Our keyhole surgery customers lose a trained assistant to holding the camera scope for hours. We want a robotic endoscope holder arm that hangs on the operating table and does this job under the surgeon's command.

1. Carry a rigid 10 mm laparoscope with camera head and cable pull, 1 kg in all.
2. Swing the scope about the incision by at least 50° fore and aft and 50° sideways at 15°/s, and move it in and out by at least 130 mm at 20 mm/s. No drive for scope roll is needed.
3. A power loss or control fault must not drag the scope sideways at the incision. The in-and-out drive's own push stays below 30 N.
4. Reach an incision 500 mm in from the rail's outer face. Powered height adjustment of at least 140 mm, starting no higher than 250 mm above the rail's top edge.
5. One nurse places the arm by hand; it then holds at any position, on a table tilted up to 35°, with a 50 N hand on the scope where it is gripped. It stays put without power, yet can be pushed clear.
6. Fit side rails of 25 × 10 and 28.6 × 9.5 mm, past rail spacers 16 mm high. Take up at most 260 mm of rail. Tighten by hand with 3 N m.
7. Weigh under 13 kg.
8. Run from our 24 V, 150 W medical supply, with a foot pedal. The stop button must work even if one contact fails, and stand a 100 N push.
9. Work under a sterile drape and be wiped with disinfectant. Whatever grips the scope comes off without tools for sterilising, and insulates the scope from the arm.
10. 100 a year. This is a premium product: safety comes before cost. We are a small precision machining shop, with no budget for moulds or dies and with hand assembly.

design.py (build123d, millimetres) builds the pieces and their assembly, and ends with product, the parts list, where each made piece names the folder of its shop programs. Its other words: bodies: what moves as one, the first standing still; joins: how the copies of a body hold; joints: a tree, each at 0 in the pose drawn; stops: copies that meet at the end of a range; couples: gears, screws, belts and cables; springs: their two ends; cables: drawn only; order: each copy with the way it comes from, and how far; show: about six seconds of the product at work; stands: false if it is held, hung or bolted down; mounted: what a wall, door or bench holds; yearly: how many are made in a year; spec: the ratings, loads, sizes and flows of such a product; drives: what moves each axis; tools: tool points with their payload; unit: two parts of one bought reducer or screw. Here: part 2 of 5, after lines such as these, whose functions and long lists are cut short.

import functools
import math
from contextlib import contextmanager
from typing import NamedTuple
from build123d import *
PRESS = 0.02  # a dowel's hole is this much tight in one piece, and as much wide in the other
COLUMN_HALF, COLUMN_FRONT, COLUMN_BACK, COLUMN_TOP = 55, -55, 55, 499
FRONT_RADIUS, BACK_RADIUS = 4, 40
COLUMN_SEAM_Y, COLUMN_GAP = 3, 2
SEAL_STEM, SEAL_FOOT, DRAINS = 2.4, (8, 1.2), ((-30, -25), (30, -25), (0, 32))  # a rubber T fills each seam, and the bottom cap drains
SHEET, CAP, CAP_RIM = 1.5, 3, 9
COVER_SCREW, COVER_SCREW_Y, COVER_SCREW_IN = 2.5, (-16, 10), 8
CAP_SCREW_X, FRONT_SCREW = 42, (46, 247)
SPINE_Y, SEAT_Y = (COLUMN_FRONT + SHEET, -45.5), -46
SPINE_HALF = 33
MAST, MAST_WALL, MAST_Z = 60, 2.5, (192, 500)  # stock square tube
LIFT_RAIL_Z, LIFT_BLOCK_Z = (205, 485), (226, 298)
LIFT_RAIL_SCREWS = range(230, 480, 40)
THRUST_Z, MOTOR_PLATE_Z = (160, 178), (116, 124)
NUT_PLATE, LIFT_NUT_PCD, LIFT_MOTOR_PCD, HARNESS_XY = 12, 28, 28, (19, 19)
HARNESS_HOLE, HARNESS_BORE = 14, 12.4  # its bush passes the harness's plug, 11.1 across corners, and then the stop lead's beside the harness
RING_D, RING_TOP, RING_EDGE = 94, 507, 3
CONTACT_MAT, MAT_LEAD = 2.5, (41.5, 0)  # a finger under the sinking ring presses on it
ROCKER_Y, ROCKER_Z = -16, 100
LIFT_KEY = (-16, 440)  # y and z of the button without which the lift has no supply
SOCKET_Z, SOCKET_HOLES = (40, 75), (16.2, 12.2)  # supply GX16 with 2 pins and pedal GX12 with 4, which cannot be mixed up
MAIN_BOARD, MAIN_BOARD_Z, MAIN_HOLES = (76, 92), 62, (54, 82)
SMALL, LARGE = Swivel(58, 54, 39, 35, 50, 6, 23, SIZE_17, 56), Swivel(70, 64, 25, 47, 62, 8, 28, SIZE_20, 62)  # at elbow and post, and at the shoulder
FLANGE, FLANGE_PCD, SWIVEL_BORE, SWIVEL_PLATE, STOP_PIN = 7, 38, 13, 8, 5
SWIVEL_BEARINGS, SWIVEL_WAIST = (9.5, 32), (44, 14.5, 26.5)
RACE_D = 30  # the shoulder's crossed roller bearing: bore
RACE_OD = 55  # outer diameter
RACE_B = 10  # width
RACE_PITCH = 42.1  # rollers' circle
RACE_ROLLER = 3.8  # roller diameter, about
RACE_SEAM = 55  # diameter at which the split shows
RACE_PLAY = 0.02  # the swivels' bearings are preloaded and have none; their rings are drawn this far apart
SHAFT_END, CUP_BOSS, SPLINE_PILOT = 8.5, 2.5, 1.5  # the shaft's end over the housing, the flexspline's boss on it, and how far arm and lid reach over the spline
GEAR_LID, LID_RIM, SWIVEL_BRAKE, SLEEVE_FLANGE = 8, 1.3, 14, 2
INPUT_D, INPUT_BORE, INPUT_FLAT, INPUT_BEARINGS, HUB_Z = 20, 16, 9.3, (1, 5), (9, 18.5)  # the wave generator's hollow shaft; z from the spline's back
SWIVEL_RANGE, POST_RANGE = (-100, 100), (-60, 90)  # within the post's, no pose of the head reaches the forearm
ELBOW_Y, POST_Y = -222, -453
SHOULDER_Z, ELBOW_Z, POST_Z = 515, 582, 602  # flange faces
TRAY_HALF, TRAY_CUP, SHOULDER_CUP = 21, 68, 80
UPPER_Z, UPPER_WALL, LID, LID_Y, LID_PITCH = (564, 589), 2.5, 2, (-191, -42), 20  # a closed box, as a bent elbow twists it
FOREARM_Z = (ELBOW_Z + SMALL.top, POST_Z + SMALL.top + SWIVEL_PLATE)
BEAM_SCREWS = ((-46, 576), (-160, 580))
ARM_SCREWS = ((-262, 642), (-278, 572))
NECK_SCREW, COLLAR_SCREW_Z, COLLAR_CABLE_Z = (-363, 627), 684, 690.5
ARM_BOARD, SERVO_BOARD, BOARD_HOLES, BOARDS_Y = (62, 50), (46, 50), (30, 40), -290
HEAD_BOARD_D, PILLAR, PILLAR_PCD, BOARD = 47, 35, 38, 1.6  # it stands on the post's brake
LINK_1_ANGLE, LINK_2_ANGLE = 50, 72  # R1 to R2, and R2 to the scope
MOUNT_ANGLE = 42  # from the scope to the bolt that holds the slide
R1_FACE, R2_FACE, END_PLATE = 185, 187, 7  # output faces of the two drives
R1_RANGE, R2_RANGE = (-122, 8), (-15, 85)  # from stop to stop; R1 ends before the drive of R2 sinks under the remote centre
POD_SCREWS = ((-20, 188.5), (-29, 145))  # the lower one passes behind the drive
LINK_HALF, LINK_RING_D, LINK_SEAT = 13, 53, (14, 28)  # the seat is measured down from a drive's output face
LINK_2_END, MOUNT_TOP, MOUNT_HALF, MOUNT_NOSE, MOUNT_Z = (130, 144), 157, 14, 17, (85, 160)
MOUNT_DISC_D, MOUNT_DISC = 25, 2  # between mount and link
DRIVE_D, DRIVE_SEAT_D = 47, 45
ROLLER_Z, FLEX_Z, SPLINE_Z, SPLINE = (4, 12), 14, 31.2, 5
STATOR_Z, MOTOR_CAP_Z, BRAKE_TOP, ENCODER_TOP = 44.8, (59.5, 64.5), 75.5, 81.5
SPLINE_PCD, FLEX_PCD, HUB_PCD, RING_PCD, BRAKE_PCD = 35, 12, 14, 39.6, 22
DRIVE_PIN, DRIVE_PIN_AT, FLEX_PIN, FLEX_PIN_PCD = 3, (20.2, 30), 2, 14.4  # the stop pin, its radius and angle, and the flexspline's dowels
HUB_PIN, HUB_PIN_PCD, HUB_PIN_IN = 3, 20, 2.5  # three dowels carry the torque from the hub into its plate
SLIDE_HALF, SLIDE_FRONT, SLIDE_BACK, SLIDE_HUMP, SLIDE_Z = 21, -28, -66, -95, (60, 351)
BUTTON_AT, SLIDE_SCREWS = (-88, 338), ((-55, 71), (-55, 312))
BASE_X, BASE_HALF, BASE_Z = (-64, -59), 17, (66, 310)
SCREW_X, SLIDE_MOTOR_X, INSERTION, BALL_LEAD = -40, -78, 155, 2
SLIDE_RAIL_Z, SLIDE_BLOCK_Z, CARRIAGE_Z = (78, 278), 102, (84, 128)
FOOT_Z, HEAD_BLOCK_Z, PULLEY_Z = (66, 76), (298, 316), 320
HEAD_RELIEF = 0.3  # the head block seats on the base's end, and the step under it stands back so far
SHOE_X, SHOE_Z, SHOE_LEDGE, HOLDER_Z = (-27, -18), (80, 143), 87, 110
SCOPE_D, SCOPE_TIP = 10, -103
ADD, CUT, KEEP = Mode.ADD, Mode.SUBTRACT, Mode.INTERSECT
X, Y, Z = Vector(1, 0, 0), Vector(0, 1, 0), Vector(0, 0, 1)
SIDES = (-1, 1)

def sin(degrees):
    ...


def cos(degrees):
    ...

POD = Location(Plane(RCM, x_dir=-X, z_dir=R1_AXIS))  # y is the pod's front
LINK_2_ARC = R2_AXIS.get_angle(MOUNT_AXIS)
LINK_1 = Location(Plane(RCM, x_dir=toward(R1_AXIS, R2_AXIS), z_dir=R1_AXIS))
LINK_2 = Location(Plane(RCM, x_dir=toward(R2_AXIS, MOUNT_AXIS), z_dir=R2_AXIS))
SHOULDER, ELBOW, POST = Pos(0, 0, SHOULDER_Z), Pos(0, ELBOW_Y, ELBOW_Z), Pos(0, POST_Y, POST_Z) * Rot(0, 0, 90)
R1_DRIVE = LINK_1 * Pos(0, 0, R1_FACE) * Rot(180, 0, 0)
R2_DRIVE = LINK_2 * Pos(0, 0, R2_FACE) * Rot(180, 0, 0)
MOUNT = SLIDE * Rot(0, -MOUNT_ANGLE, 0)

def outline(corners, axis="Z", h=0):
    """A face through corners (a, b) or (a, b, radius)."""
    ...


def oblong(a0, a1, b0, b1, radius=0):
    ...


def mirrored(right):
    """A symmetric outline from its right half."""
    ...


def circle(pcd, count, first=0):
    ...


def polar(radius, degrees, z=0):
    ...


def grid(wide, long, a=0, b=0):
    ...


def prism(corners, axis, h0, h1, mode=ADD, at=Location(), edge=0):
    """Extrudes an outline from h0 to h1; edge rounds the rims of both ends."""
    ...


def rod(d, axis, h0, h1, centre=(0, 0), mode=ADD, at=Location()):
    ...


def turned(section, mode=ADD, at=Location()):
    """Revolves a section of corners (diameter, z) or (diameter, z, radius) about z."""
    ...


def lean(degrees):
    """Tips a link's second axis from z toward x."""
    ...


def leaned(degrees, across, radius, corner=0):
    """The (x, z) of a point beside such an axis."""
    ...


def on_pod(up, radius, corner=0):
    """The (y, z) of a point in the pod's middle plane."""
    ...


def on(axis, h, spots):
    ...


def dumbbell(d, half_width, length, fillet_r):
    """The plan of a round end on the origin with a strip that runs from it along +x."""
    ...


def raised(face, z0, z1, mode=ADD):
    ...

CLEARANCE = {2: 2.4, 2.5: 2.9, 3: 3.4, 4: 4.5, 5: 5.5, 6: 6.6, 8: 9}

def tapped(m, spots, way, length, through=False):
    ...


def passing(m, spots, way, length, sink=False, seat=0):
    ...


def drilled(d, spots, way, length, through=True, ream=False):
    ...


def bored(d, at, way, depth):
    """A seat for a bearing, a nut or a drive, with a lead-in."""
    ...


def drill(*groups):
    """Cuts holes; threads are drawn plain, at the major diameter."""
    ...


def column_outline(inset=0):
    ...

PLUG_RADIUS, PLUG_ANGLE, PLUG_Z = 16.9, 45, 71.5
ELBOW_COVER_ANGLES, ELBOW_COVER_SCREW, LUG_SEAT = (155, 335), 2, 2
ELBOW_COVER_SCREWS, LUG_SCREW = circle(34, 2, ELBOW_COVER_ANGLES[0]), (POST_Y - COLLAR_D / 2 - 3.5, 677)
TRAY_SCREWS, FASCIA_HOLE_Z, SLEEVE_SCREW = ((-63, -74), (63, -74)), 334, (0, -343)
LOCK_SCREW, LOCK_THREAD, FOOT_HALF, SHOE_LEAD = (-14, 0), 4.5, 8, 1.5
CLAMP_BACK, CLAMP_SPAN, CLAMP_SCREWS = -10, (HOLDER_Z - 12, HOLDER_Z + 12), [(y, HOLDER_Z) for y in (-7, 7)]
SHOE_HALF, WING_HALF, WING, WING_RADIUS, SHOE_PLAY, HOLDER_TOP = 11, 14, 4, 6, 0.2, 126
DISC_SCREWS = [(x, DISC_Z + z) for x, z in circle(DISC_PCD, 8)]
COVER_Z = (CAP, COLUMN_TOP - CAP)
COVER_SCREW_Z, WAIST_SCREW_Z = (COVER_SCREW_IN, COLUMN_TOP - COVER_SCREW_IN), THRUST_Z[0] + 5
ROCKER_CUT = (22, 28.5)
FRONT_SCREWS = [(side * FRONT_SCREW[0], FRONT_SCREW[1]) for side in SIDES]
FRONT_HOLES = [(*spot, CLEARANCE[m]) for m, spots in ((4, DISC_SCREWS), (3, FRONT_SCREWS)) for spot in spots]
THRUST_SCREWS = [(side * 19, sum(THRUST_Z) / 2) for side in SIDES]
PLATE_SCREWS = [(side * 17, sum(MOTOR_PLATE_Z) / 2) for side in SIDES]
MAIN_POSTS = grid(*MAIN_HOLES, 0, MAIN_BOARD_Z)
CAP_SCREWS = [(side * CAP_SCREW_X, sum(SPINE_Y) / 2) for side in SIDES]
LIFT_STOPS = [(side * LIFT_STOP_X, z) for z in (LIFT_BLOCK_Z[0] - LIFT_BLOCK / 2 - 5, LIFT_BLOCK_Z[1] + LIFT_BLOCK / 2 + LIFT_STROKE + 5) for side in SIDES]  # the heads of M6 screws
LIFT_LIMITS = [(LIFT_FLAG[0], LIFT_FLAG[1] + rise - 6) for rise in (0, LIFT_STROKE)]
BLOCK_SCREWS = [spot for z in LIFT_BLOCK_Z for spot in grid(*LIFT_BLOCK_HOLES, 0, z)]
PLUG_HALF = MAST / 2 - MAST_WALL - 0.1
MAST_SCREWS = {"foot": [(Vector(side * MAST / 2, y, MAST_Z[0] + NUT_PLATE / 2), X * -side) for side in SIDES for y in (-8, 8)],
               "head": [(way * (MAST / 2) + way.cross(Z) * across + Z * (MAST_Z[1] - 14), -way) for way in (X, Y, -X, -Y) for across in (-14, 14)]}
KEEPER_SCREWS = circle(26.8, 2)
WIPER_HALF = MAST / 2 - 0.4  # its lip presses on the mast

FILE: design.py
def column_sheet(y0, y1):
    prism(column_outline(), "Z", *COVER_Z)
    prism(mirrored([(COLUMN_HALF - SHEET, COLUMN_FRONT + SHEET, FRONT_RADIUS - SHEET), (COLUMN_HALF - SHEET, COLUMN_BACK - SHEET, BACK_RADIUS - SHEET)]), "Z", *COVER_Z, CUT)
    prism(oblong(-60, 60, y0, y1), "Z", *COVER_Z, KEEP)


def sheet_holes(spots, way):
    """Drilled wide, so that the countersink leaves a land in the sheet."""
    return [h._replace(d=3.9) for h in passing(COVER_SCREW, spots, way, SHEET, sink=True)]


def flange_holes(y, heights):
    return [h for side in SIDES for h in sheet_holes(on("X", side * COLUMN_HALF, [(y, z) for z in heights]), X * -side)]


def make_column_front():
    with BuildPart() as cover:
        column_sheet(COLUMN_FRONT, COLUMN_SEAM_Y - COLUMN_GAP / 2)
        for x, z, d in FRONT_HOLES:
            rod(d, "Y", COLUMN_FRONT, COLUMN_FRONT + SHEET, (x, z), CUT)
        drill(sheet_holes(on("Y", COLUMN_FRONT, [(0, z) for z in COVER_SCREW_Z]), Y), flange_holes(COVER_SCREW_Y[0], (*COVER_SCREW_Z, WAIST_SCREW_Z)))
        prism(oblong(ROCKER_Y - ROCKER_CUT[0] / 2, ROCKER_Y + ROCKER_CUT[0] / 2, ROCKER_Z - ROCKER_CUT[1] / 2, ROCKER_Z + ROCKER_CUT[1] / 2), "X", -60, -50, CUT)
        rod(12.2, "X", -60, -50, LIFT_KEY, CUT)  # 12 mm panel hole
    return cover.part


def make_column_back():
    with BuildPart() as cover:
        column_sheet(COLUMN_SEAM_Y + COLUMN_GAP / 2, COLUMN_BACK)
        drill(flange_holes(COVER_SCREW_Y[1], COVER_SCREW_Z))
        for z, d in zip(SOCKET_Z, SOCKET_HOLES):
            rod(d, "Y", 50, 60, (0, z), CUT)
    return cover.part


def make_spine():
    (front, back), (low, top), ear = SPINE_Y, COVER_Z, CAP_SCREW_X + 5
    seat, (x, z) = SEAT_Y - front, FRONT_SCREW
    lug = [(SPINE_HALF, z - 4, 6), (x + 4, z - 4, 3), (x + 4, z + 4, 3), (SPINE_HALF, z + 4, 6)]
    with BuildPart() as spine:
        prism(mirrored([(ear, low, 1), (ear, low + 14, 2), (SPINE_HALF, low + 14, 6), *lug, (SPINE_HALF, top - 14, 6), (ear, top - 14, 2), (ear, top, 1)]), "Y", front, back)
        prism(oblong(-7.6, 7.6, LIFT_RAIL_Z[0] - 6, LIFT_RAIL_Z[1] + 1.5, 3.2), "Y", SEAT_Y, back, CUT)  # shoulders for the rail
        for z0, z1 in (THRUST_Z, MOTOR_PLATE_Z):
            prism(oblong(-40, 40, z0 - 0.03, z1 + 0.03), "Y", SEAT_Y, back, CUT)
        for z0, z1 in ((18, 108), (130, 154)):
            prism(oblong(-23, 23, z0, z1, 6), "Y", front, back, CUT)
        for side in SIDES:
            for z0, z1 in ((210, 274), (298, 356)):
                prism(oblong(side * 12, side * 27, z0, z1, 6), "Y", front, back, CUT)
        drill(tapped(3, on("Y", SEAT_Y, [(0, z) for z in LIFT_RAIL_SCREWS]), -Y, seat, True), tapped(4, on("Y", front, DISC_SCREWS), Y, back - front, True),
              *[tapped(m, on("Y", back, spots), -Y, back - front, True) for m, spots in ((3, MAIN_POSTS + FRONT_SCREWS), (6, LIFT_STOPS), (2.5, LIFT_LIMITS), (COVER_SCREW, [(0, z) for z in COVER_SCREW_Z]))],
              passing(5, on("Y", front, THRUST_SCREWS), Y, seat, sink=True), passing(4, on("Y", front, PLATE_SCREWS), Y, seat, sink=True),
              tapped(3, on("Z", low, CAP_SCREWS), Z, 8), tapped(3, on("Z", top, CAP_SCREWS), -Z, 8))
    return spine.part


def column_cap():
    """z = 0 is its outer face."""
    prism(column_outline(), "Z", 0, CAP)
    with BuildPart() as rim:
        prism(column_outline(SHEET), "Z", CAP, CAP + CAP_RIM)
        prism(column_outline(SHEET + 5.5), "Z", CAP, CAP + CAP_RIM, CUT)
        prism(oblong(-60, 60, COVER_SCREW_Y[0] - 8, 60), "Z", 0, 20, KEEP)
    add(rim.part)
    drill(passing(3, on("Z", 0, CAP_SCREWS), Z, CAP, sink=True),
          *[tapped(COVER_SCREW, on("X", side * (COLUMN_HALF - SHEET), [(y, COVER_SCREW_IN) for y in COVER_SCREW_Y]), X * -side, 5.5, True) for side in SIDES])


def make_bottom_cap():
    with BuildPart() as cap:
        column_cap()
        prism(mirrored([(43, SPINE_Y[1] + 2, 7), (43, 43, 28)]), "Z", CAP / 2, CAP, CUT)
        drill(drilled(3, on("Z", CAP / 2, DRAINS), -Z, CAP / 2))
    return cap.part


def make_top_cap():
    with BuildPart() as cap:
        column_cap()
        prism(oblong(-MAST / 2 - 1, MAST / 2 + 1, -MAST / 2 - 1, MAST / 2 + 1, 5.5), "Z", 0, CAP, CUT)
        drill(drilled(8, [Vector(-MAT_LEAD[0], MAT_LEAD[1], 0)], Z, CAP))  # the mat's plug passes here
    return cap.part


def make_wiper():
    with BuildPart() as wiper:
        prism(oblong(-37, 37, -37, 37, 14), "Z", 0, 2)
        prism(oblong(-WIPER_HALF, WIPER_HALF, -WIPER_HALF, WIPER_HALF, 4), "Z", 0, 2, CUT)
    return wiper.part


def make_thrust_block():
    (low, top), arm, reach = THRUST_Z, COVER_SCREW_Y[0], COLUMN_HALF - SHEET
    with BuildPart() as block:
        prism(mirrored([(26, SEAT_Y), (26, arm - 4, 6.5), (reach, arm - 4), (reach, arm + 4), (19, arm + 4, 6.5), (17, 17, 16)]), "Z", low, top)
        prism(oblong(-11, 11, SEAT_Y + 6, -18, 6.5), "Z", low, top, CUT)
        rod(19, "Z", low, top, mode=CUT)
        drill(bored(22, Z * top, -Z, 14))  # two bearings 608
        drill(tapped(5, on("Y", SEAT_Y, THRUST_SCREWS), Y, 10), tapped(3, on("Z", top, KEEPER_SCREWS), -Z, 7),
              *[tapped(COVER_SCREW, on("X", side * reach, [(arm, WAIST_SCREW_Z)]), X * -side, 6) for side in SIDES])
    return block.part


def make_motor_plate():
    low, top = MOTOR_PLATE_Z
    with BuildPart() as plate:
        prism(mirrored([(23, SEAT_Y), (19, 19, 18)]), "Z", low, top)
        drill(bored(22.1, Z * low, Z, top - low), tapped(4, on("Y", SEAT_Y, PLATE_SCREWS), Y, 10), passing(3, on("Z", top, circle(LIFT_MOTOR_PCD, 4, 45)), -Z, top - low, sink=True))
    return plate.part


def make_mast():
    w = MAST / 2
    with BuildPart() as mast:
        prism(oblong(-w, w, -w, w, 4), "Z", *MAST_Z)
        prism(oblong(MAST_WALL - w, w - MAST_WALL, MAST_WALL - w, w - MAST_WALL, 4 - MAST_WALL), "Z", *MAST_Z, CUT)
        drill(passing(3, on("Y", -w, BLOCK_SCREWS), Y, MAST_WALL), drilled(6.5, on("Y", w, BLOCK_SCREWS), -Y, MAST_WALL),
              *[passing(3, [at], way, MAST_WALL, sink=True) for end in MAST_SCREWS.values() for at, way in end])
    return mast.part


def make_nut_plate():
    low, top = MAST_Z[0], MAST_Z[0] + NUT_PLATE
    with BuildPart() as plate:
        prism(oblong(-PLUG_HALF, PLUG_HALF, -PLUG_HALF, PLUG_HALF, 3), "Z", low, top)
        drill(bored(20.1, Z * low, Z, NUT_PLATE), tapped(4, on("Z", top, circle(LIFT_NUT_PCD, 4, 45)), -Z, NUT_PLATE, True), drilled(HARNESS_HOLE, on("Z", top, grid(2 * HARNESS_XY[0], 2 * HARNESS_XY[1])), -Z, NUT_PLATE),
              *[tapped(3, [at + way * (MAST / 2 - PLUG_HALF)], way, 7) for at, way in MAST_SCREWS["foot"]])
    return plate.part


FLANGE_SCREWS = circle(FLANGE_PCD, 4, 45)


def flange_seat(place, kind):
    """The pilot, screw holes and dowel hole for a swivel's shaft."""
    rod(kind.flange + 0.05, "Z", 0, 1, mode=CUT, at=place)
    screws, pins = ([(place * Pos(x, y, 0)).position for x, y in spots] for spots in (FLANGE_SCREWS, [(kind.stop, 0)]))
    drill(passing(5, screws, -Z, SWIVEL_PLATE), drilled(STOP_PIN + PRESS, pins, -Z, 5, False, True))


def make_mast_head():
    top, under, boss = MAST_Z[1], COLUMN_TOP + CONTACT_MAT + 0.5, LARGE.flange + 3
    with BuildPart() as head:
        prism(oblong(-PLUG_HALF, PLUG_HALF, -PLUG_HALF, PLUG_HALF, 3), "Z", top - 20, top)
        prism(oblong(-MAST / 2, MAST / 2, -MAST / 2, MAST / 2, 4), "Z", top, under)
        turned([(0, under), (RING_D, under), (RING_D, RING_TOP, RING_EDGE), (boss, RING_TOP), (boss, SHOULDER_Z + 1), (0, SHOULDER_Z + 1)])
        prism(oblong(-22, 22, -22, 22, 7), "Z", top - 20, SHOULDER_Z - 8, CUT)
        rod(20, "Z", top, SHOULDER_Z, mode=CUT)
        flange_seat(SHOULDER, LARGE)
        drill(*[tapped(3, [at + way * (MAST / 2 - PLUG_HALF)], way, PLUG_HALF - 22, True) for at, way in MAST_SCREWS["head"]])
    return head.part


# ======================================================================== Swivels
LOW, NUT_THREAD, RING_NIP = FLANGE + 0.5, 6.5, 0.1  # a crossed roller ring stands proud of its seat by the nip
SHOULDER_SEAT, ARM_GRIP = LARGE.top - RACE_B, 4.5
SWIVEL_HOUSING = [(34, LOW), (SMALL.d - 1, LOW), (SMALL.d, LOW + 0.5), (SMALL.d, SWIVEL_WAIST[1]), SWIVEL_WAIST[:2], SWIVEL_WAIST[::2], (SMALL.d, SWIVEL_WAIST[2]),
                  (SMALL.d, SMALL.top - 0.4), (SMALL.d - 0.8, SMALL.top), (38, SMALL.top), (37, SMALL.top - 0.5), (37, SWIVEL_BEARINGS[0]), (34, SWIVEL_BEARINGS[0])]
SHOULDER_HOUSING = [(LARGE.bore, LOW), (LARGE.d - 1, LOW), (LARGE.d, LOW + 0.5), (LARGE.d, LARGE.top - 0.4), (LARGE.d - 0.6, LARGE.top - RING_NIP), (55.8, LARGE.top - RING_NIP),
                    (55, LARGE.top - 0.5), (55, SHOULDER_SEAT), (LARGE.bore, SHOULDER_SEAT)]
SWIVEL_SPACER, INNER_SPACER = (oblong(*d, SWIVEL_BEARINGS[0] + 7, SWIVEL_BEARINGS[1]) for d in ((34, 36.9), (25.1, 28)))


def shaft_end(kind):
    return kind.top + SHAFT_END


def spline_back(kind):
    return shaft_end(kind) + kind.gear.high


def spline_seat(kind):
    return spline_back(kind) - kind.gear.spline


def lid_d(kind):
    return kind.gear.d + 2 * LID_RIM


def spline_screws(gear):
    return circle(gear.pcd, gear.screws, 180 / gear.screws)


def boss_screws(gear):
    return circle(gear.boss_pcd, 6)


def boss_pins(gear):
    return circle(gear.boss_pcd, 6, 30)


def brake_screws(kind):
    return circle(kind.brake - 7, 4, 360 / kind.screws)


def shaft_section(kind, collar, seat_z, seat, thread):
    """Flange, collar, bearing seat, the lock nut's thread, then the pilot for the flexspline."""
    nut, tip, pilot = kind.top + NUT_THREAD, shaft_end(kind), kind.gear.boss - 0.02
    return [(SWIVEL_BORE + 6, 0), (kind.flange - 0.8, 0), (kind.flange, 0.4), (kind.flange, FLANGE), (collar, FLANGE), (collar, seat_z), (seat, seat_z), (seat, kind.top - 0.7),
            (thread, kind.top - 0.5), (thread, nut - 1), (pilot, nut), (pilot, tip - 0.3), (pilot - 0.6, tip), (SWIVEL_BORE + 0.6, tip), (SWIVEL_BORE, tip - 0.3), (SWIVEL_BORE, 3)]


def lid_section(kind):
    """z from the spline's back. Its lip centres on the spline; of its two bearings 6704 the upper one stands proud, and centres the brake."""
    d, pilot, seat = lid_d(kind), kind.gear.d + 0.05, INPUT_BEARINGS[0]
    return [(25, 0), (pilot, 0), (pilot, 0.3 - SPLINE_PILOT), (pilot + 0.6, -SPLINE_PILOT), (d, -SPLINE_PILOT), (d, GEAR_LID - 0.4), (d - 0.8, GEAR_LID), (27.8, GEAR_LID), (27, GEAR_LID - 0.4), (27, seat), (25, seat)]


SWIVEL_SHAFT, SHOULDER_SHAFT = shaft_section(SMALL, 28, SWIVEL_BEARINGS[0], 25.01, 25), shaft_section(LARGE, 37, SHOULDER_SEAT, 30, 30)


def swivel_housing(kind, section, span):
    with BuildPart() as housing:
        turned(section)
        with BuildSketch(Plane.XY.offset(LOW)):  # the stop pin runs in this groove
            SlotArc(Edge.make_circle(kind.stop, start_angle=span[0] + 0.5, end_angle=span[1] - 0.5), STOP_PIN + 0.4)
        extrude(amount=5, mode=CUT)
        drill(tapped(4, on("Z", max(z for _, z in section), circle(kind.pcd, kind.screws)), -Z, 8.5))
    return housing.part


def make_shoulder_housing():
    return swivel_housing(LARGE, SHOULDER_HOUSING, SWIVEL_RANGE)


def make_swivel_housing():
    return swivel_housing(SMALL, SWIVEL_HOUSING, SWIVEL_RANGE)


def make_post_housing():
    return swivel_housing(SMALL, SWIVEL_HOUSING, POST_RANGE)


def swivel_shaft(kind, section):
    gear, tip = kind.gear, shaft_end(kind)
    with BuildPart() as shaft:
        turned(section)
        drill(tapped(5, on("Z", 0, FLANGE_SCREWS), Z, FLANGE, True), drilled(STOP_PIN - PRESS, [X * kind.stop], Z, FLANGE, ream=True),
              tapped(gear.boss_m, on("Z", tip, boss_screws(gear)), -Z, 6.5), drilled(gear.boss_m + PRESS, on("Z", tip, boss_pins(gear)), -Z, 6, False, True))
    return shaft.part


def make_shoulder_shaft():
    return swivel_shaft(LARGE, SHOULDER_SHAFT)


def make_swivel_shaft():
    return swivel_shaft(SMALL, SWIVEL_SHAFT)


def make_swivel_spacer():
    with BuildPart() as spacer:
        turned(SWIVEL_SPACER)
    return spacer.part


def make_inner_spacer():
    """The lock nut tightens against it; it is faced 0.02 shorter than its mate, which sets the preload, and drawn as long"""
    with BuildPart() as spacer:
        turned(INNER_SPACER)
    return spacer.part


def gear_lid(kind):
    gear = kind.gear
    with BuildPart() as lid:
        turned(lid_section(kind))
        drill(passing(gear.m, on("Z", GEAR_LID, spline_screws(gear)), -Z, GEAR_LID, seat=gear.m + 0.2), tapped(3, on("Z", GEAR_LID, brake_screws(kind)), -Z, GEAR_LID, True))
    return lid.part


def make_shoulder_gear_lid():
    return gear_lid(LARGE)


def make_swivel_gear_lid():
    return gear_lid(SMALL)


def make_cable_sleeve():
    """Keeps the cables off the wave generator, which turns a hundred times as fast as the swivel; z = 0 is the brake's back."""
    ear, outside, long = PILLAR_PCD / 2 + 3.5, INPUT_BORE - 1, 28.5
    with BuildPart() as sleeve:
        prism(oblong(-ear, ear, -3.5, 3.5, 3.4), "Z", 0, SLEEVE_FLANGE)
        turned([(0, -long), (outside, -long), (outside, 0), (outside + 4, 0), (outside + 4, SLEEVE_FLANGE), (0, SLEEVE_FLANGE)])
        turned([(0, -long), (SWIVEL_BORE, -long), (SWIVEL_BORE, SLEEVE_FLANGE, 2), (outside + 4, SLEEVE_FLANGE), (0, SLEEVE_FLANGE + 1)], CUT)
        for spot in circle(PILLAR_PCD, 2):
            rod(3.4, "Z", 0, SLEEVE_FLANGE, spot, CUT)
    return sleeve.part


def housing_seat(place, kind):
    """The pilot, bore and screw holes by which an arm sits on a swivel's housing, and above them the room for the flexspline and the seat of the spline."""
    gear, seat = kind.gear, spline_seat(kind)
    rod(kind.d + 0.1, "Z", kind.top - 30, kind.top, mode=CUT, at=place)
    rod(kind.bore, "Z", kind.top, seat, mode=CUT, at=place)
    rod(gear.cup + 1.6, "Z", shaft_end(kind) - 1, seat, mode=CUT, at=place)
    rod(gear.d + 0.1, "Z", seat, seat + SPLINE_PILOT, mode=CUT, at=place)
    feet, screws = ([(place * Pos(x, y, seat)).position for x, y in spots] for spots in (circle(kind.pcd, kind.screws), spline_screws(gear)))
    drill(passing(4, feet, -Z, seat - kind.top, seat=seat - kind.top - ARM_GRIP), tapped(gear.m, screws, -Z, 7.5))


def seat_rim(place, kind):
    """The height of an arm's ring round the spline."""
    return place.position.Z + spline_seat(kind) + SPLINE_PILOT


# ======================================================================== Arm
def round_end(y, way, d, half_width, length, fillet_r=8):
    return Pos(0, y, 0) * Rot(0, 0, 90 * way) * dumbbell(d, half_width, length, fillet_r)


BOARD_POSTS = grid(*BOARD_HOLES, 0, BOARDS_Y)
LID_BOSS, LID_ROWS = 7, range(LID_Y[1] - 5, LID_Y[0], -LID_PITCH)
LID_SCREWS = [(side * (TRAY_HALF - LID_BOSS / 2), y) for y in LID_ROWS for side in SIDES]


def make_upper_arm():
    (low, top), seat, way = UPPER_Z, SHOULDER_Z + LARGE.top, TRAY_HALF - LID_BOSS
    floor, rim = low + UPPER_WALL, seat_rim(SHOULDER, LARGE)
    with BuildPart() as arm:
        rod(SHOULDER_CUP, "Z", seat - 1, top)
        raised(round_end(0, -1, SHOULDER_CUP, TRAY_HALF, 60, 6.5), low - 7, top)
        raised(round_end(ELBOW_Y, 1, TRAY_CUP, TRAY_HALF, 170), low, top)
        rod(lid_d(LARGE) + 0.8, "Z", rim, top, mode=CUT)
        prism(oblong(-50, 50, 0, 50), "Z", rim, top, CUT)  # the cup is open behind
        raised(round_end(ELBOW_Y, 1, TRAY_CUP - 7, way, 40, 4), ELBOW_Z + 1, top, CUT)
        prism(oblong(-way, way, ELBOW_Y + 33, -20, 4), "Z", floor, top, CUT)
        for y in LID_ROWS[:-1]:  # thin walls between the bosses, but for those that the covers' screws go into
            if not any(y - LID_PITCH < screw < y for screw, _ in BEAM_SCREWS):
                prism(oblong(UPPER_WALL - TRAY_HALF, TRAY_HALF - UPPER_WALL, y - LID_PITCH + LID_BOSS / 2, y - LID_BOSS / 2, 3.2), "Z", floor, top, CUT)
        rod(58, "Z", seat, ELBOW_Z - 8, (0, ELBOW_Y), CUT)
        prism(oblong(-6.5, 6.5, ELBOW_Y - 7, ELBOW_Y + 42, 6.4), "Z", seat, top, CUT)  # the harness turns up into the elbow here
        housing_seat(SHOULDER, LARGE)
        flange_seat(ELBOW, SMALL)
        drill(tapped(3, on("Z", top, LID_SCREWS), -Z, 6.8), *[tapped(3, on("X", side * TRAY_HALF, BEAM_SCREWS), X * -side, LID_BOSS, True) for side in SIDES])
    return arm.part


def make_arm_lid():
    with BuildPart() as lid:
        prism(oblong(-TRAY_HALF - 0.5, TRAY_HALF + 0.5, *LID_Y, 2), "Z", 0, LID)
        drill(passing(3, on("Z", LID, LID_SCREWS), -Z, LID, sink=True))
    return lid.part


def make_forearm():
    seat, top = FOREARM_Z
    low, neck, taper = seat - 1, 8, BOARDS_Y - 26
    with BuildPart() as arm:
        raised(round_end(ELBOW_Y, -1, TRAY_CUP, TRAY_HALF, 60), low, top)
        prism(mirrored([(TRAY_HALF, ELBOW_Y - 50), (TRAY_HALF, taper, 3), (neck, taper - 7, 6), (neck, POST_Y + 20)]), "Z", low, top)
        raised(round_end(POST_Y, 1, lid_d(SMALL), neck, 50, 6), top - SWIVEL_PLATE - 1, top)
        rod(lid_d(SMALL), "Z", top - SWIVEL_PLATE - 1, seat_rim(POST, SMALL), (0, POST_Y))
        raised(round_end(ELBOW_Y, -1, lid_d(SMALL) + 0.8, 10, 60, 4), seat_rim(ELBOW, SMALL), top, CUT)
        prism(oblong(-10, 10, taper + 1, ELBOW_Y - 38, 6), "Z", low, top, CUT)
        prism(oblong(-16, 16, BOARDS_Y - 15, BOARDS_Y + 15, 6), "Z", low, top, CUT)
        prism(oblong(POST_Y + 40, NECK_SCREW[0] - 9, low + 6, top - 6, 6), "X", -neck, neck, CUT)
        housing_seat(ELBOW, SMALL)
        housing_seat(POST, SMALL)
        drill(tapped(3, on("Z", top, BOARD_POSTS), -Z, 7), tapped(3, on("Z", low, [*BOARD_POSTS, SLEEVE_SCREW]), Z, 7), tapped(3, on("X", -neck, [NECK_SCREW]), X, 2 * neck, True),
              *[tapped(3, on("X", side * TRAY_HALF, ARM_SCREWS[:1]), X * -side, 7) for side in SIDES])
    return arm.part


# ======================================================================== Head
HUB_SCREWS, RING_ANGLES, RING_SCREW_Z = circle(HUB_PCD, 6, 30), (65, 110, 155), sum(LINK_SEAT) / 2
HUB_PINS, BRACKET_HALF, BRACKET_FOOT, STOP_NOTCH = circle(HUB_PIN_PCD, 3), 21, POST_Z - 8, 3.5


def hub_seat(place, span):
    """The pilot, dowel holes and screw holes by which a drive's output hub sits under a plate, and the notch whose ends stop the drive's pin."""
    top, way, (radius, angle) = place * Pos(0, 0, -END_PLATE), Plane(place).z_dir, DRIVE_PIN_AT
    first, last, outer = angle - span[1] + 0.3, angle - span[0] - 0.3, DRIVE_SEAT_D / 2
    with BuildSketch(Plane(place)) as notch:
        with BuildLine():
            for r in (radius, outer):
                CenterArc((0, 0), r, first, last - first)
            for end in (first, last):
                Line(polar(radius, end), polar(outer, end))
        make_face()
        offset(amount=DRIVE_PIN / 2 + 0.1)
    extrude(notch.sketch, amount=STOP_NOTCH, dir=-way, mode=CUT)
    drill(drilled(6, [top.position], way, END_PLATE, ream=True), passing(3, [(top * Pos(x, y, 0)).position for x, y in HUB_SCREWS], way, END_PLATE, seat=3.2),
          drilled(HUB_PIN + PRESS, [(top * Pos(x, y, 0)).position for x, y in HUB_PINS], way, END_PLATE, ream=True))


def make_head_bracket():
    under, over = R1_FACE, R1_FACE + END_PLATE
    with BuildPart() as bracket:
        prism([(POST_Y + SMALL.d / 2, BRACKET_FOOT, 3), (POST_Y + SMALL.d / 2, POST_Z + 1), (POST_Y - 31, POST_Z + 1, 5.5), (POST_Y - 36, 612, 6), on_pod(-40, over, 5.5), on_pod(BRACKET_HALF, over),
               on_pod(BRACKET_HALF, under), on_pod(-37, under, 5.5), (POST_Y - 45, 609, 8), (POST_Y - 33, BRACKET_FOOT, 6)], "X", -BRACKET_HALF, BRACKET_HALF)
        with BuildPart(mode=CUT):  # round ends
            prism(oblong(-25, 25, 0, 25), "Z", under - 1, over + 1, at=POD)
            prism(oblong(-25, 25, POST_Y, POST_Y + 35), "Z", BRACKET_FOOT - 1, POST_Z + 2)
            rod(2 * BRACKET_HALF, "Z", under - 1, over + 1, mode=CUT, at=POD)
            rod(SMALL.d, "Z", BRACKET_FOOT - 1, POST_Z + 2, (0, POST_Y), CUT)
        prism(oblong(-4.5, 4.5, POST_Y - 60, POST_Y + 7, 4.4), "Z", BRACKET_FOOT - 1, POST_Z + 1.5, CUT)  # the way of the R1 cable
        flange_seat(POST, SMALL)
        hub_seat(R1_DRIVE, R1_RANGE)
        drill(*[tapped(3, on("X", side * BRACKET_HALF, [on_pod(*POD_SCREWS[0])[:2]]), X * -side, 7) for side in SIDES])
    return bracket.part


def link_body(angle, face, outer, inner, end_span, end_d, front=LINK_HALF):
    """A curved bar in the plane xz: a ring that holds a drive on z, and a round end on the leaning axis."""
    low, high, r = face - LINK_SEAT[1], face - LINK_SEAT[0], LINK_RING_D / 2
    prism([(-r, low), (-r, high), *outer, leaned(angle, end_d / 2, end_span[1]), leaned(angle, end_d / 2, end_span[0]), *inner[::-1]], "Y", -r, r)
    with BuildPart() as plan:
        raised(dumbbell(LINK_RING_D, LINK_HALF, 100, 8), 100, 210)
        extrude(lean(angle) * Pos(0, 0, 100) * Rot(0, 0, 180) * dumbbell(end_d, LINK_HALF, 100, 8), amount=110, dir=Plane(lean(angle)).z_dir)
        if front > LINK_HALF:
            prism([(0, 100), (0, 210), leaned(angle / 2, 0, 240), leaned(angle, 0, 210), leaned(angle, 0, 100)], "Y", -front, 0)
            raised(dumbbell(LINK_RING_D, front, 20, 8) & outline(oblong(0, 20, -r, 0)), 100, 210)
    add(plan.part, mode=KEEP)
    drill(bored(DRIVE_SEAT_D, Z * low, Z, high - low))
    drill(*[passing(3, [Vector(r * cos(a), r * sin(a), face - RING_SCREW_Z)], Vector(-cos(a), -sin(a), 0), r - DRIVE_SEAT_D / 2 + 0.2, sink=True) for a in RING_ANGLES])


def make_link_1():
    # Its back is lower beside the ring, to swing under the bracket and the pod's screw
    a, end = LINK_1_ANGLE, (R2_FACE, R2_FACE + END_PLATE)
    with BuildPart() as link:
        link_body(a, R1_FACE, [(28, R1_FACE - LINK_SEAT[0], 7), (39, R1_FACE - 1, 12), (62, R1_FACE - 1, 40), leaned(a, -60, end[1], 60)],
                  [(62, R1_FACE - LINK_SEAT[1], 30), leaned(a, -48, 176, 14), leaned(a, -36, end[0], 9)], end, DRIVE_SEAT_D, DRIVE_SEAT_D / 2)
        hub_seat(LINK_1.inverse() * R2_DRIVE, R2_RANGE)
    return link.part


MOUNT_PIN, CABLE_EYE, EYE_SIZE = 9.2, -27, (25, 13)  # the eye passes the loom's moulded relief, 12 square, and its plug of 21.9 x 5


def make_link_2():
    a, end = LINK_2_ARC, LINK_2.inverse() * MOUNT
    way, thick = -Plane(end).z_dir, LINK_2_END[1] - LINK_2_END[0]
    with BuildPart() as link:
        link_body(a, R2_FACE, [(44, R2_FACE - LINK_SEAT[0], 16), leaned(a, -44, LINK_2_END[1], 60)], [(38, R2_FACE - LINK_SEAT[1], 7), leaned(a, -46, LINK_2_END[0], 50)], LINK_2_END, 2 * LINK_HALF)
        with BuildSketch(Plane(lean(a) * Pos(CABLE_EYE, 0, LINK_2_END[0] - 3))) as eye:
            SlotOverall(*EYE_SIZE)
        extrude(eye.sketch, amount=thick + 6, mode=CUT)
        drill(passing(6, [(end * Pos(0, 0, LINK_2_END[1])).position], way, thick), drilled(4 + PRESS, [(end * Pos(MOUNT_PIN, 0, LINK_2_END[1])).position], way, thick, ream=True))
    return link.part


# ======================================================================== Head drive
RING_SCREWS, SPLINE_SCREWS, FLEX_SCREWS = circle(RING_PCD, 6), circle(SPLINE_PCD, 6), circle(FLEX_PCD, 6)
BRAKE_SCREWS, CAP_ANGLES = circle(BRAKE_PCD, 3, 45), (0, 120, 240)
FLEX_PINS, STATOR_ANGLES, HOUSING_FACE = circle(FLEX_PIN_PCD, 3, 30), (210, 300), ROLLER_Z[0] + RING_NIP
ROTOR_BEARING_SEAT = 11.03  # bearings MR115, set in retaining compound
GENERATOR_TOP, ROTOR_FLAT, END_WASHER = STATOR_Z - 5, 2, 0.8  # a screw in the shaft's end nips wave generator, shim and bearing against its shoulder
BULKHEAD, JOINT, MOTOR_END = SPLINE_Z + SPLINE, SPLINE_Z + SPLINE / 2, MOTOR_CAP_Z[1] + 1.5
HUB_TOP = ROLLER_Z[1] - 0.03  # faced to suit the bearing, so that the washer nips its ring and then seats
OUTPUT_HUB = [(0, -3), (5.2, -3), (5.98, -2.6), (5.98, 0), (25, 0), (26, 0.5), (26, ROLLER_Z[0]), (20, ROLLER_Z[0]), (20, HUB_TOP - 0.4), (19.2, HUB_TOP), (5.98, HUB_TOP),
              (5.98, FLEX_Z + 1.6), (5.2, FLEX_Z + 2), (0, FLEX_Z + 2)]
FLEX_WASHER = [(6.1, ROLLER_Z[1]), (24, ROLLER_Z[1]), (24, FLEX_Z - 1), (17.5, FLEX_Z - 1), (17.5, FLEX_Z), (6.1, FLEX_Z)]
BEARING_RING = oblong(32, DRIVE_SEAT_D - 0.1, 1.5, ROLLER_Z[0])
GEAR_HOUSING = [(36.4, HOUSING_FACE), (DRIVE_SEAT_D - 0.6, HOUSING_FACE), (DRIVE_SEAT_D - 0.04, ROLLER_Z[0] + 0.6), (DRIVE_SEAT_D - 0.04, LINK_SEAT[1]), (DRIVE_D, LINK_SEAT[1]), (DRIVE_D, JOINT - 0.1),
                (40.6, JOINT - 0.1), (40, JOINT - 0.4), (40, SPLINE_Z), (30.5, SPLINE_Z), (30.5, ROLLER_Z[1]), (36, ROLLER_Z[1]), (36, ROLLER_Z[0] + 0.3)]

MOTOR_HOUSING = [(40.6, JOINT + 0.1), (DRIVE_D, JOINT + 0.1), (DRIVE_D, MOTOR_END), (42, MOTOR_END), (41, MOTOR_END - 0.5), (41, MOTOR_CAP_Z[0]), (40.05, MOTOR_CAP_Z[0]), (40.05, STATOR_Z),
                 (ROTOR_BEARING_SEAT, STATOR_Z), (ROTOR_BEARING_SEAT, STATOR_Z - 4), (9, STATOR_Z - 4), (9, STATOR_Z - 4.8), (13.2, STATOR_Z - 4.8), (13.2, BULKHEAD + 0.3), (29, BULKHEAD + 0.3), (29, BULKHEAD), (40, BULKHEAD), (40, JOINT + 0.4)]
MOTOR_CAP = [(11.6, MOTOR_CAP_Z[0]), (40.3, MOTOR_CAP_Z[0]), (40.97, MOTOR_CAP_Z[0] + 0.35), (40.97, MOTOR_CAP_Z[1]), (9, MOTOR_CAP_Z[1]), (9, MOTOR_CAP_Z[0] + 4), (ROTOR_BEARING_SEAT, MOTOR_CAP_Z[0] + 4), (ROTOR_BEARING_SEAT, MOTOR_CAP_Z[0] + 0.3)]
ROTOR_SHAFT = [(0, SPLINE_Z + 0.3), (4.3, SPLINE_Z + 0.3), (5, SPLINE_Z + 0.7), (5, STATOR_Z), (6.5, STATOR_Z), (6.5, STATOR_Z + 1), (16.3, STATOR_Z + 1), (16.97, STATOR_Z + 1.4), (16.97, STATOR_Z + 10),
               (19, STATOR_Z + 10), (19, STATOR_Z + 11.5), (6.5, STATOR_Z + 11.5), (6.5, MOTOR_CAP_Z[0]), (5, MOTOR_CAP_Z[0]), (5, ENCODER_TOP - 2.4), (4.3, ENCODER_TOP - 2), (0, ENCODER_TOP - 2)]


def radial(d, z, angles):
    return [(Vector(d / 2 * cos(a), d / 2 * sin(a), z), Vector(-cos(a), -sin(a), 0)) for a in angles]


def make_output_hub():
    with BuildPart() as hub:
        turned(OUTPUT_HUB)
        drill(tapped(3, on("Z", 0, HUB_SCREWS), Z, 5), tapped(3, on("Z", HUB_TOP, FLEX_SCREWS), -Z, 4.5), drilled(FLEX_PIN + PRESS, on("Z", HUB_TOP, FLEX_PINS), -Z, 2.6, False, True),
              drilled(HUB_PIN + PRESS, on("Z", 0, HUB_PINS), Z, HUB_PIN_IN + 0.5, False, True))
    return hub.part


def make_flex_washer():
    with BuildPart() as washer:
        turned(FLEX_WASHER)
        drill(passing(3, on("Z", FLEX_Z, FLEX_SCREWS), -Z, FLEX_Z - ROLLER_Z[1]), drilled(FLEX_PIN + PRESS, on("Z", FLEX_Z, FLEX_PINS), -Z, FLEX_Z - ROLLER_Z[1], ream=True))
    return washer.part


def make_bearing_ring():
    with BuildPart() as ring:
        turned(BEARING_RING)
        drill(passing(2, on("Z", 1.5, RING_SCREWS), Z, 2.5, sink=True), drilled(DRIVE_PIN + 0.1, [polar(*DRIVE_PIN_AT, 1.5)], Z, 2.5))
    return ring.part


def make_gear_housing():
    with BuildPart() as housing:
        turned(GEAR_HOUSING)
        drill(tapped(2, on("Z", HOUSING_FACE, RING_SCREWS), Z, 6.5), tapped(2.5, on("Z", SPLINE_Z, SPLINE_SCREWS), -Z, 6.5), drilled(DRIVE_PIN + 2 * PRESS, [polar(*DRIVE_PIN_AT, HOUSING_FACE)], Z, 9.5, False, True),
              *[tapped(3, [at], way, (DRIVE_SEAT_D - 30.5) / 2 + 0.1, True) for at, way in radial(DRIVE_SEAT_D, RING_SCREW_Z, [-a for a in RING_ANGLES])])
    return housing.part


def make_motor_housing():
    with BuildPart() as housing:
        turned(MOTOR_HOUSING)
        turned(oblong(16, 37.6, STATOR_Z - 4.4, STATOR_Z), CUT)  # room for the end windings
        drill(passing(2.5, on("Z", STATOR_Z, SPLINE_SCREWS), -Z, STATOR_Z - BULKHEAD, seat=STATOR_Z - BULKHEAD - 1.5),
              *[tapped(3, [at], way, 3.6, True) for at, way in radial(DRIVE_D, STATOR_Z + 4, STATOR_ANGLES)],  # set screws hold the stator, which comes out to reach the gear
              *[passing(2.5, [at], way, 3.2, sink=True) for at, way in radial(DRIVE_D, sum(MOTOR_CAP_Z) / 2, CAP_ANGLES)])
    return housing.part


def make_motor_cap():
    low, top = MOTOR_CAP_Z
    with BuildPart() as cap:
        turned(MOTOR_CAP)
        drill(tapped(2, on("Z", top, BRAKE_SCREWS), -Z, top - low, True), tapped(5, [polar(PLUG_RADIUS, PLUG_ANGLE, top)], -Z, top - low, True), tapped(ELBOW_COVER_SCREW, on("Z", top, ELBOW_COVER_SCREWS), -Z, top - low, True),
              *[tapped(2.5, [at], way, 5.7) for at, way in radial(41, (low + top) / 2, CAP_ANGLES)])
    return cap.part


def make_rotor_shaft():
    with BuildPart() as shaft:
        turned(ROTOR_SHAFT)
        for z0, z1 in ((SPLINE_Z, GENERATOR_TOP + 0.5), (MOTOR_CAP_Z[1] + 0.5, ENCODER_TOP)):  # flats for the wave generator and the brake
            prism(oblong(-3, 3, -3, -ROTOR_FLAT), "Z", z0, z1, CUT)
        drill(tapped(2.5, [Z * ROTOR_SHAFT[0][1]], Z, 5.8))
    return shaft.part


# ======================================================================== Insertion slide
SLIDE_RAIL_SCREWS = range(SLIDE_RAIL_Z[0] + 10, SLIDE_RAIL_Z[1], 20)
MOUNT_SCREWS = grid(21, 64, 0, 122)
END_SCREWS = [grid(10.5, 0, 0, z)[::2] for z in (sum(FOOT_Z) / 2, HEAD_BLOCK_Z[0] + 6)]
SLIDE_BLOCK_HOLES, SHOE_SCREWS = (15, 16), ((0, 98), (0, 112))
NUT_SCREWS = [(SCREW_X + 10.5 * sin(a), 10.5 * cos(a)) for a in (30, 150, 210, 330)]
SLIDE_FLAG = (10.5, 116)
SLIDE_LIMITS = [(13.8, SLIDE_FLAG[1] + rise - 6) for rise in (0, INSERTION)]
SLIDE_KEEPERS, SLIDE_MOTOR_SCREWS = ((SCREW_X, -8.9), (SCREW_X, 8.9)), ((SLIDE_MOTOR_X, -9.5), (SLIDE_MOTOR_X, 9.5))
SLIDE_BUFFER, BLOCK_FRONT = NUT_SCREWS[3], SLIDE_FRONT - 3
MOUNT_DISC_HOLES = ((CLEARANCE[6], 0), (4.3, MOUNT_PIN))


def make_slide_base():
    back, seat = BASE_X
    with BuildPart() as base:
        prism(oblong(-BASE_HALF, BASE_HALF, *BASE_Z, 1), "X", back, seat + 0.5)
        prism(oblong(-4.55, 4.55, *BASE_Z), "X", seat, seat + 1, CUT)  # shoulders for the rail
        for z0, z1 in ((BASE_Z[0], FOOT_Z[1]), (HEAD_BLOCK_Z[0] - HEAD_RELIEF, BASE_Z[1])):
            prism(oblong(-20, 20, z0, z1), "X", seat, seat + 1, CUT)
        drill(tapped(3, on("X", seat, [(0, z) for z in SLIDE_RAIL_SCREWS]), -X, seat - back, True), passing(4, on("X", seat + 0.5, MOUNT_SCREWS), -X, 5.5, sink=True),
              passing(3, on("X", back, END_SCREWS[0] + END_SCREWS[1]), X, seat - back, sink=True), tapped(2.5, on("X", seat + 0.5, SLIDE_LIMITS), -X, 5.5, True))
    return base.part


def end_block_holes(k):
    return [*tapped(3, on("X", BASE_X[1], END_SCREWS[k]), X, 6), *(h for side in SIDES for h in tapped(3, on("Y", side * BASE_HALF, [SLIDE_SCREWS[k]]), Y * -side, 7))]


def make_foot_block():
    low, top = FOOT_Z
    with BuildPart() as block:
        prism(oblong(BASE_X[1], BLOCK_FRONT, -BASE_HALF, BASE_HALF, 2), "Z", low, top)
        rod(11, "Z", low, top, (SCREW_X, 0), CUT)
        drill(bored(13, Vector(SCREW_X, 0, top), -Z, 6))  # the floating bearing 686
        drill(end_block_holes(0), tapped(3, on("Z", top, [SLIDE_BUFFER]), -Z, top - low, True))
    return block.part


def make_head_block():
    (low, top), flange = HEAD_BLOCK_Z, BASE_Z[1]
    with BuildPart() as block:
        prism([(SLIDE_HUMP + 3, -BASE_HALF, 9), (BLOCK_FRONT, -BASE_HALF, 2), (BLOCK_FRONT, BASE_HALF, 2), (SLIDE_HUMP + 3, BASE_HALF, 9)], "Z", low, top)
        prism(oblong(-100, BASE_X[1], -20, 20), "Z", low, flange, CUT)
        rod(11, "Z", low, top, (SCREW_X, 0), CUT)
        drill(bored(13, Vector(SCREW_X, 0, top), -Z, 10))  # two fixed bearings 686
        rod(13, "Z", low, top, (SLIDE_MOTOR_X, 0), CUT)  # with the wide screw holes it leaves 0.4 each way to tension the belt
        drill(end_block_holes(1), tapped(3, on("Z", top, SLIDE_KEEPERS), -Z, 7), drilled(3.8, on("Z", top, SLIDE_MOTOR_SCREWS), -Z, top - flange), tapped(3, on("Z", low, [SLIDE_BUFFER]), Z, 6))
    return block.part


def make_carriage():
    (low, top), back = CARRIAGE_Z, BASE_X[1] + 10
    with BuildPart() as carriage:
        prism(oblong(-13.5, 13.5, low, top, 1), "X", back, BLOCK_FRONT)
        prism(oblong(-4, 4, low + 8, top - 8, 2), "X", BLOCK_FRONT, SHOE_X[0])  # the fin through the slot
        drill(bored(14.05, Vector(SCREW_X, 0, top), -Z, 12.5), drilled(9, on("Z", top - 12.5, [(SCREW_X, 0)]), -Z, top - low - 12.5), tapped(3, on("Z", top, NUT_SCREWS), -Z, 7),
              passing(3, on("X", BLOCK_FRONT, grid(*SLIDE_BLOCK_HOLES, 0, SLIDE_BLOCK_Z)), -X, BLOCK_FRONT - back, seat=4.5),
              tapped(3, on("X", SHOE_X[0], SHOE_SCREWS), -X, 9, True), drilled(4.1, on("X", back, [SLIDE_FLAG]), X, 2, False))
    return carriage.part


def make_shoe():
    (back, face), (low, top), lead = SHOE_X, SHOE_Z, SHOE_LEAD
    with BuildPart() as shoe:
        prism(mirrored([(WING_HALF, low, 2), (WING_HALF, top, WING_RADIUS)]), "X", face - WING, face)
        prism([(face, low), (face, top - lead), (face - lead, top), (face - WING + lead, top), (face - WING, top - lead), (face - WING, low)], "Y", -20, 20, KEEP)  # leads the holder on
        prism(mirrored([(SHOE_HALF, low, 2), (SHOE_HALF, top - 4, 5)]), "X", back, face - WING)
        prism(oblong(-FOOT_HALF, FOOT_HALF, low, SHOE_LEDGE), "X", face, CLAMP_BACK)  # the ledge
        drill(passing(3, on("X", face, SHOE_SCREWS), -X, face - back, sink=True),  # the lock screw's thread drops into the well, and stays captive
              drilled(4.5, on("Z", SHOE_LEDGE, [LOCK_SCREW]), -Z, LOCK_THREAD, False), tapped(4, on("Z", low, [LOCK_SCREW]), Z, SHOE_LEDGE - low - LOCK_THREAD, True))
    return shoe.part


DRAG_RING, DRAG_GROOVE, DRAG_Z = 2, (13.2, 2.7), HOLDER_Z - 9.2  # an O-ring 10 x 2, squeezed by 20%, drags the scope with about 15 N
PAD_HALF, PAD_BACK, PAD_FOOT, PAD_LEAD = 4.4, 10, HOLDER_Z - 6.5, 0.8  # the pad between thumb screw and scope
BOSS_END, SCOPE_SCREW = 27, 20


def make_scope_clamp():
    """Takes a 10 mm endoscope shaft."""
    (low, top), (groove, wide) = CLAMP_SPAN, DRAG_GROOVE
    with BuildPart() as clamp:
        prism([(CLAMP_BACK, low, 0.5), (-CLAMP_BACK, low, 2), (-CLAMP_BACK, top, 2), (CLAMP_BACK, top, 0.5)], "Y", -13, 13)
        for d, end in ((19, 18), (15, BOSS_END)):
            rod(d, "Y", 13, end, (0, HOLDER_Z))
        prism(oblong(-PAD_HALF - 0.1, PAD_HALF + 0.1, 0, PAD_BACK + 0.7, 2.1), "Z", PAD_FOOT, top, CUT)
        drill(drilled(SCOPE_D + 0.05, [Z * low], Z, top - low, ream=True), tapped(3, on("X", CLAMP_BACK, CLAMP_SCREWS[:1]), X, 7.3), tapped(3, on("X", CLAMP_BACK, CLAMP_SCREWS[1:]), X, 5.6, True),
              tapped(4, [Vector(-CLAMP_BACK, 0, HOLDER_Z)], -X, 5.5, True), [h._replace(seat=(6, 6)) for h in tapped(5, [Vector(0, BOSS_END, HOLDER_Z)], -Y, BOSS_END - PAD_BACK - 0.6, True)])
        rod(groove, "Z", DRAG_Z - wide / 2, DRAG_Z + wide / 2, mode=CUT)
    return clamp.part


def make_scope_pad():
    """Spreads the thumb screw's 1000 N over 160 mm2 of the scope's tube. The tip of one of the clamp's screws stands loosely in its side, and keeps it in its pocket."""
    top = CLAMP_SPAN[1]
    with BuildPart() as pad:
        prism(mirrored([(PAD_HALF, 3), (PAD_HALF, PAD_BACK - 1.2), (PAD_HALF - 1.2, PAD_BACK)]), "Z", PAD_FOOT, top)
        turned([(0, PAD_FOOT), (SCOPE_D, PAD_FOOT), (SCOPE_D, top - PAD_LEAD), (SCOPE_D + 2 * PAD_LEAD, top), (0, top)], CUT)
        drill(drilled(3.8, on("X", -PAD_HALF, CLAMP_SCREWS[1:]), X, 1.5, False))
    return pad.part


def make_slide_mount():
    """An angle between the slide's back and the end of link 2."""
    a, base, under, r = -MOUNT_ANGLE, BASE_X[0] - 8, LINK_2_END[1] + MOUNT_DISC, MOUNT_NOSE / 2
    way, top = Plane(lean(a)).z_dir, lean(a) * Pos(0, 0, MOUNT_TOP)

    def root(radius):
        return leaned(a, (base - radius * sin(a)) / cos(a), radius, 3.2)

    with BuildPart() as mount:
        prism([root(under), leaned(a, -r, under), leaned(a, -r, MOUNT_TOP), root(MOUNT_TOP), (base, MOUNT_Z[1], 1), (BASE_X[0], MOUNT_Z[1]), (BASE_X[0], MOUNT_Z[0]), (base, MOUNT_Z[0], 1)], "Y", -MOUNT_HALF, MOUNT_HALF)
        with BuildPart(mode=CUT):  # the nose tapers
            prism(oblong(-r - 1, 22, -20, 20), "Z", under - MOUNT_TOP - 1, 1, at=top)
            prism([(-r, -r + 1.5, 6), (22, -MOUNT_HALF), (22, MOUNT_HALF), (-r, r - 1.5, 6)], "Z", under - MOUNT_TOP - 1, 1, CUT, top)
        drill(tapped(4, on("X", BASE_X[0], MOUNT_SCREWS), -X, 8, True), passing(6, [top.position], -way, MOUNT_TOP - under, sink=True),
              drilled(4 - PRESS, [(top * Pos(MOUNT_PIN, 0, 0)).position], -way, MOUNT_TOP - under, ream=True))
    return mount.part


def make_mount_disc():
    """Keeps the mount's edges off the link's paint."""
    with BuildPart() as disc:
        rod(MOUNT_DISC_D, "Z", 0, MOUNT_DISC)
        for d, x in MOUNT_DISC_HOLES:
            rod(d, "Z", 0, MOUNT_DISC, (x, 0), CUT)
    return disc.part


# ======================================================================== Boards, drawn bare
def bare_board(size, holes):
    with BuildPart() as board:
        prism(oblong(-size[0] / 2, size[0] / 2, -size[1] / 2, size[1] / 2, 2), "Z", 0, BOARD)
        for spot in grid(*holes):
            rod(3.2, "Z", 0, BOARD, spot, CUT)
    return board.part


def make_main_board():
    return bare_board(MAIN_BOARD, MAIN_HOLES)


def make_servo_board():
    return bare_board(SERVO_BOARD, BOARD_HOLES)


def make_arm_board():
    return bare_board(ARM_BOARD, BOARD_HOLES)


def make_head_board():
    with BuildPart() as board:
        rod(HEAD_BOARD_D, "Z", 0, BOARD)
        for spot in circle(PILLAR_PCD, 2):
            rod(3.2, "Z", 0, BOARD, spot, CUT)
    return board.part


# ======================================================================== Standard parts
CAP_HEAD = {2: 3.8, 2.5: 4.5, 3: 5.5, 4: 7, 5: 8.5, 6: 10}
CIRCLIP = (19, 1.2)  # its groove's diameter, and its thickness


def hexagon(across_flats):
    return circle(across_flats / cos(30), 6)


def ring(bore, outside, z0, z1):
    with BuildPart() as part:
        turned(oblong(bore, outside, z0, z1))
    return part.part


def socket_screw(d, length, head, key):
    top = head[-1][1]
    with BuildPart() as screw:
        turned([(0, -length), (0.77 * d, -length), (d, 0.12 * d - length), *head, (0, top)])
        prism(hexagon(key * d), "Z", top - 0.42 * d, top, CUT)
    return screw.part


def make_cap_screw(d, length):
    return socket_screw(d, length, [(d, 0), (CAP_HEAD[d], 0), (CAP_HEAD[d], 0.9 * d), (0.91 * CAP_HEAD[d], d)], 0.8)


def make_button_screw(d, length):
    return socket_screw(d, length, [(d, 0), (1.89 * d, 0), (1.89 * d, 0.08 * d), (1.5 * d, 0.38 * d), (0.85 * d, 0.55 * d)], 0.62)


def make_sunk_screw(d, length):
    return socket_screw(d, length, [(d, -0.62 * d), (2.24 * d, 0)], 0.64)


def make_set_screw(d, length):
    return socket_screw(d, length, [(d, 0)], 0.48)


def make_tapping_screw(d, length):
    with BuildPart() as screw:
        turned([(0, -length), (0.2 * d, -length), (d, 0.8 * d - length), (d, 0), (1.9 * d, 0), (1.9 * d, 0.48 * d), (1.25 * d, 0.83 * d), (0, 0.83 * d)])
        for a, b in ((0.5, 0.1), (0.1, 0.5)):
            prism(oblong(-a * d, a * d, -b * d, b * d), "Z", 0.35 * d, d, CUT)
    return screw.part


def make_dowel(d, length):
    with BuildPart() as dowel:
        turned([(0, 0), (0.8 * d, 0), (d, 0.1 * d), (d, length - 0.1 * d), (0.8 * d, length), (0, length)])
    return dowel.part


def make_nut(bore, across_flats, height):
    with BuildPart() as nut:
        prism(hexagon(across_flats), "Z", 0, height)
        turned([(bore, 0), (across_flats, 0), (1.16 * across_flats, 0.2 * height), (1.16 * across_flats, 0.8 * height), (across_flats, height), (bore, height)], KEEP)
    return nut.part


def make_nylon_nut():
    with BuildPart() as nut:
        add(make_nut(6, 10, 5.2))
        turned([(6, 5.2), (9.4, 5.2), (8, 7), (6, 7)])
    return nut.part


def make_lip_seal():
    with BuildPart() as seal:
        turned([(32.2, 1.5), (32.2, 3.5), (30.6, 3.5), (30.6, 2.2), (27.4, 2.2), (26, 3.3), (25.5, 2.9), (27, 1.5)])
    return seal.part


def make_race_outer_ring():
    p, deep, c = RACE_PITCH / 2, RACE_ROLLER * 0.707 + RACE_PLAY - 0.25, RACE_B / 2
    with BuildPart() as ring:
        with BuildSketch(Plane.XZ):
            with BuildLine():  # the V is the rollers' track
                Polyline((p + 0.25, 0), (RACE_OD / 2, 0), (RACE_OD / 2, RACE_B), (p + 0.25, RACE_B), (p + 0.25, c + deep), (p + 0.25 + deep, c), (p + 0.25, c - deep), close=True)
            make_face()
        revolve(axis=Axis.Z)
        chamfer(ring.edges().filter_by(GeomType.CIRCLE).group_by(SortBy.RADIUS)[-1], RACE_B * 0.05)
        with BuildSketch(Plane.XZ):  # the seam, if this is the split ring
            with Locations((RACE_SEAM / 2, c)):
                Rectangle(0.8, RACE_B * 0.04)
        revolve(axis=Axis.Z, mode=Mode.SUBTRACT)
    return ring.part


def make_race_inner_ring():
    p, h, c = RACE_PITCH / 2, RACE_ROLLER * 0.707, RACE_B / 2
    with BuildPart() as ring:
        with BuildSketch(Plane.XZ):
            with BuildLine():  # the row of crossed rollers is drawn as one ridge on this ring
                Polyline((RACE_D / 2, 0), (p - 0.25, 0), (p - 0.25, c - h), (p, c - h), (p + h, c), (p, c + h), (p - 0.25, c + h), (p - 0.25, RACE_B), (RACE_D / 2, RACE_B), close=True)
            make_face()
        revolve(axis=Axis.Z)
        chamfer(ring.edges().filter_by(GeomType.CIRCLE).group_by(SortBy.RADIUS)[0], RACE_B * 0.05)
        with BuildSketch(Plane.XZ):  # the seam, if this is the split ring
            with Locations((RACE_SEAM / 2, c)):
                Rectangle(0.8, RACE_B * 0.04)
        revolve(axis=Axis.Z, mode=Mode.SUBTRACT)
    return ring.part


def make_lock_nut(bore, outside):
    with BuildPart() as nut:
        turned([(bore, 0), (outside - 4, 0), (outside, 1), (outside, 6), (bore, 6)])
        for angle in range(0, 360, 90):
            prism(oblong(outside / 2 - 1.7, outside, -2, 2), "Z", 0, 6, CUT, Rot(0, 0, angle))
    return nut.part


def make_circlip():
    """DIN 471 for a 20 mm shaft."""
    with BuildPart() as clip:
        rod(23.2, "Z", 0, CIRCLIP[1], (0, 0.5))
        prism(oblong(-5.8, 5.8, -13, -6, 1.5), "Z", 0, CIRCLIP[1])
        prism(oblong(-1.8, 1.8, -14, 0), "Z", 0, CIRCLIP[1], CUT)
        for d, spot in ((CIRCLIP[0], (0, 0)), (2, (-3.8, -10.9)), (2, (3.8, -10.9))):
            rod(d, "Z", 0, CIRCLIP[1], spot, CUT)
    return clip.part


def make_o_ring():
    with BuildPart() as o_ring:
        Torus((SCOPE_D + DRAG_RING) / 2, DRAG_RING / 2)
    return o_ring.part


def make_e_clip():
    with BuildPart() as clip:
        turned(oblong(6, 12, 0, 0.7))
        prism(oblong(0, 7, -2.65, 2.65), "Z", 0, 0.7, CUT)
    return clip.part


def make_inner_ring(bore, outside, width):
    return ring(bore, bore + 0.32 * (outside - bore), 0, width)
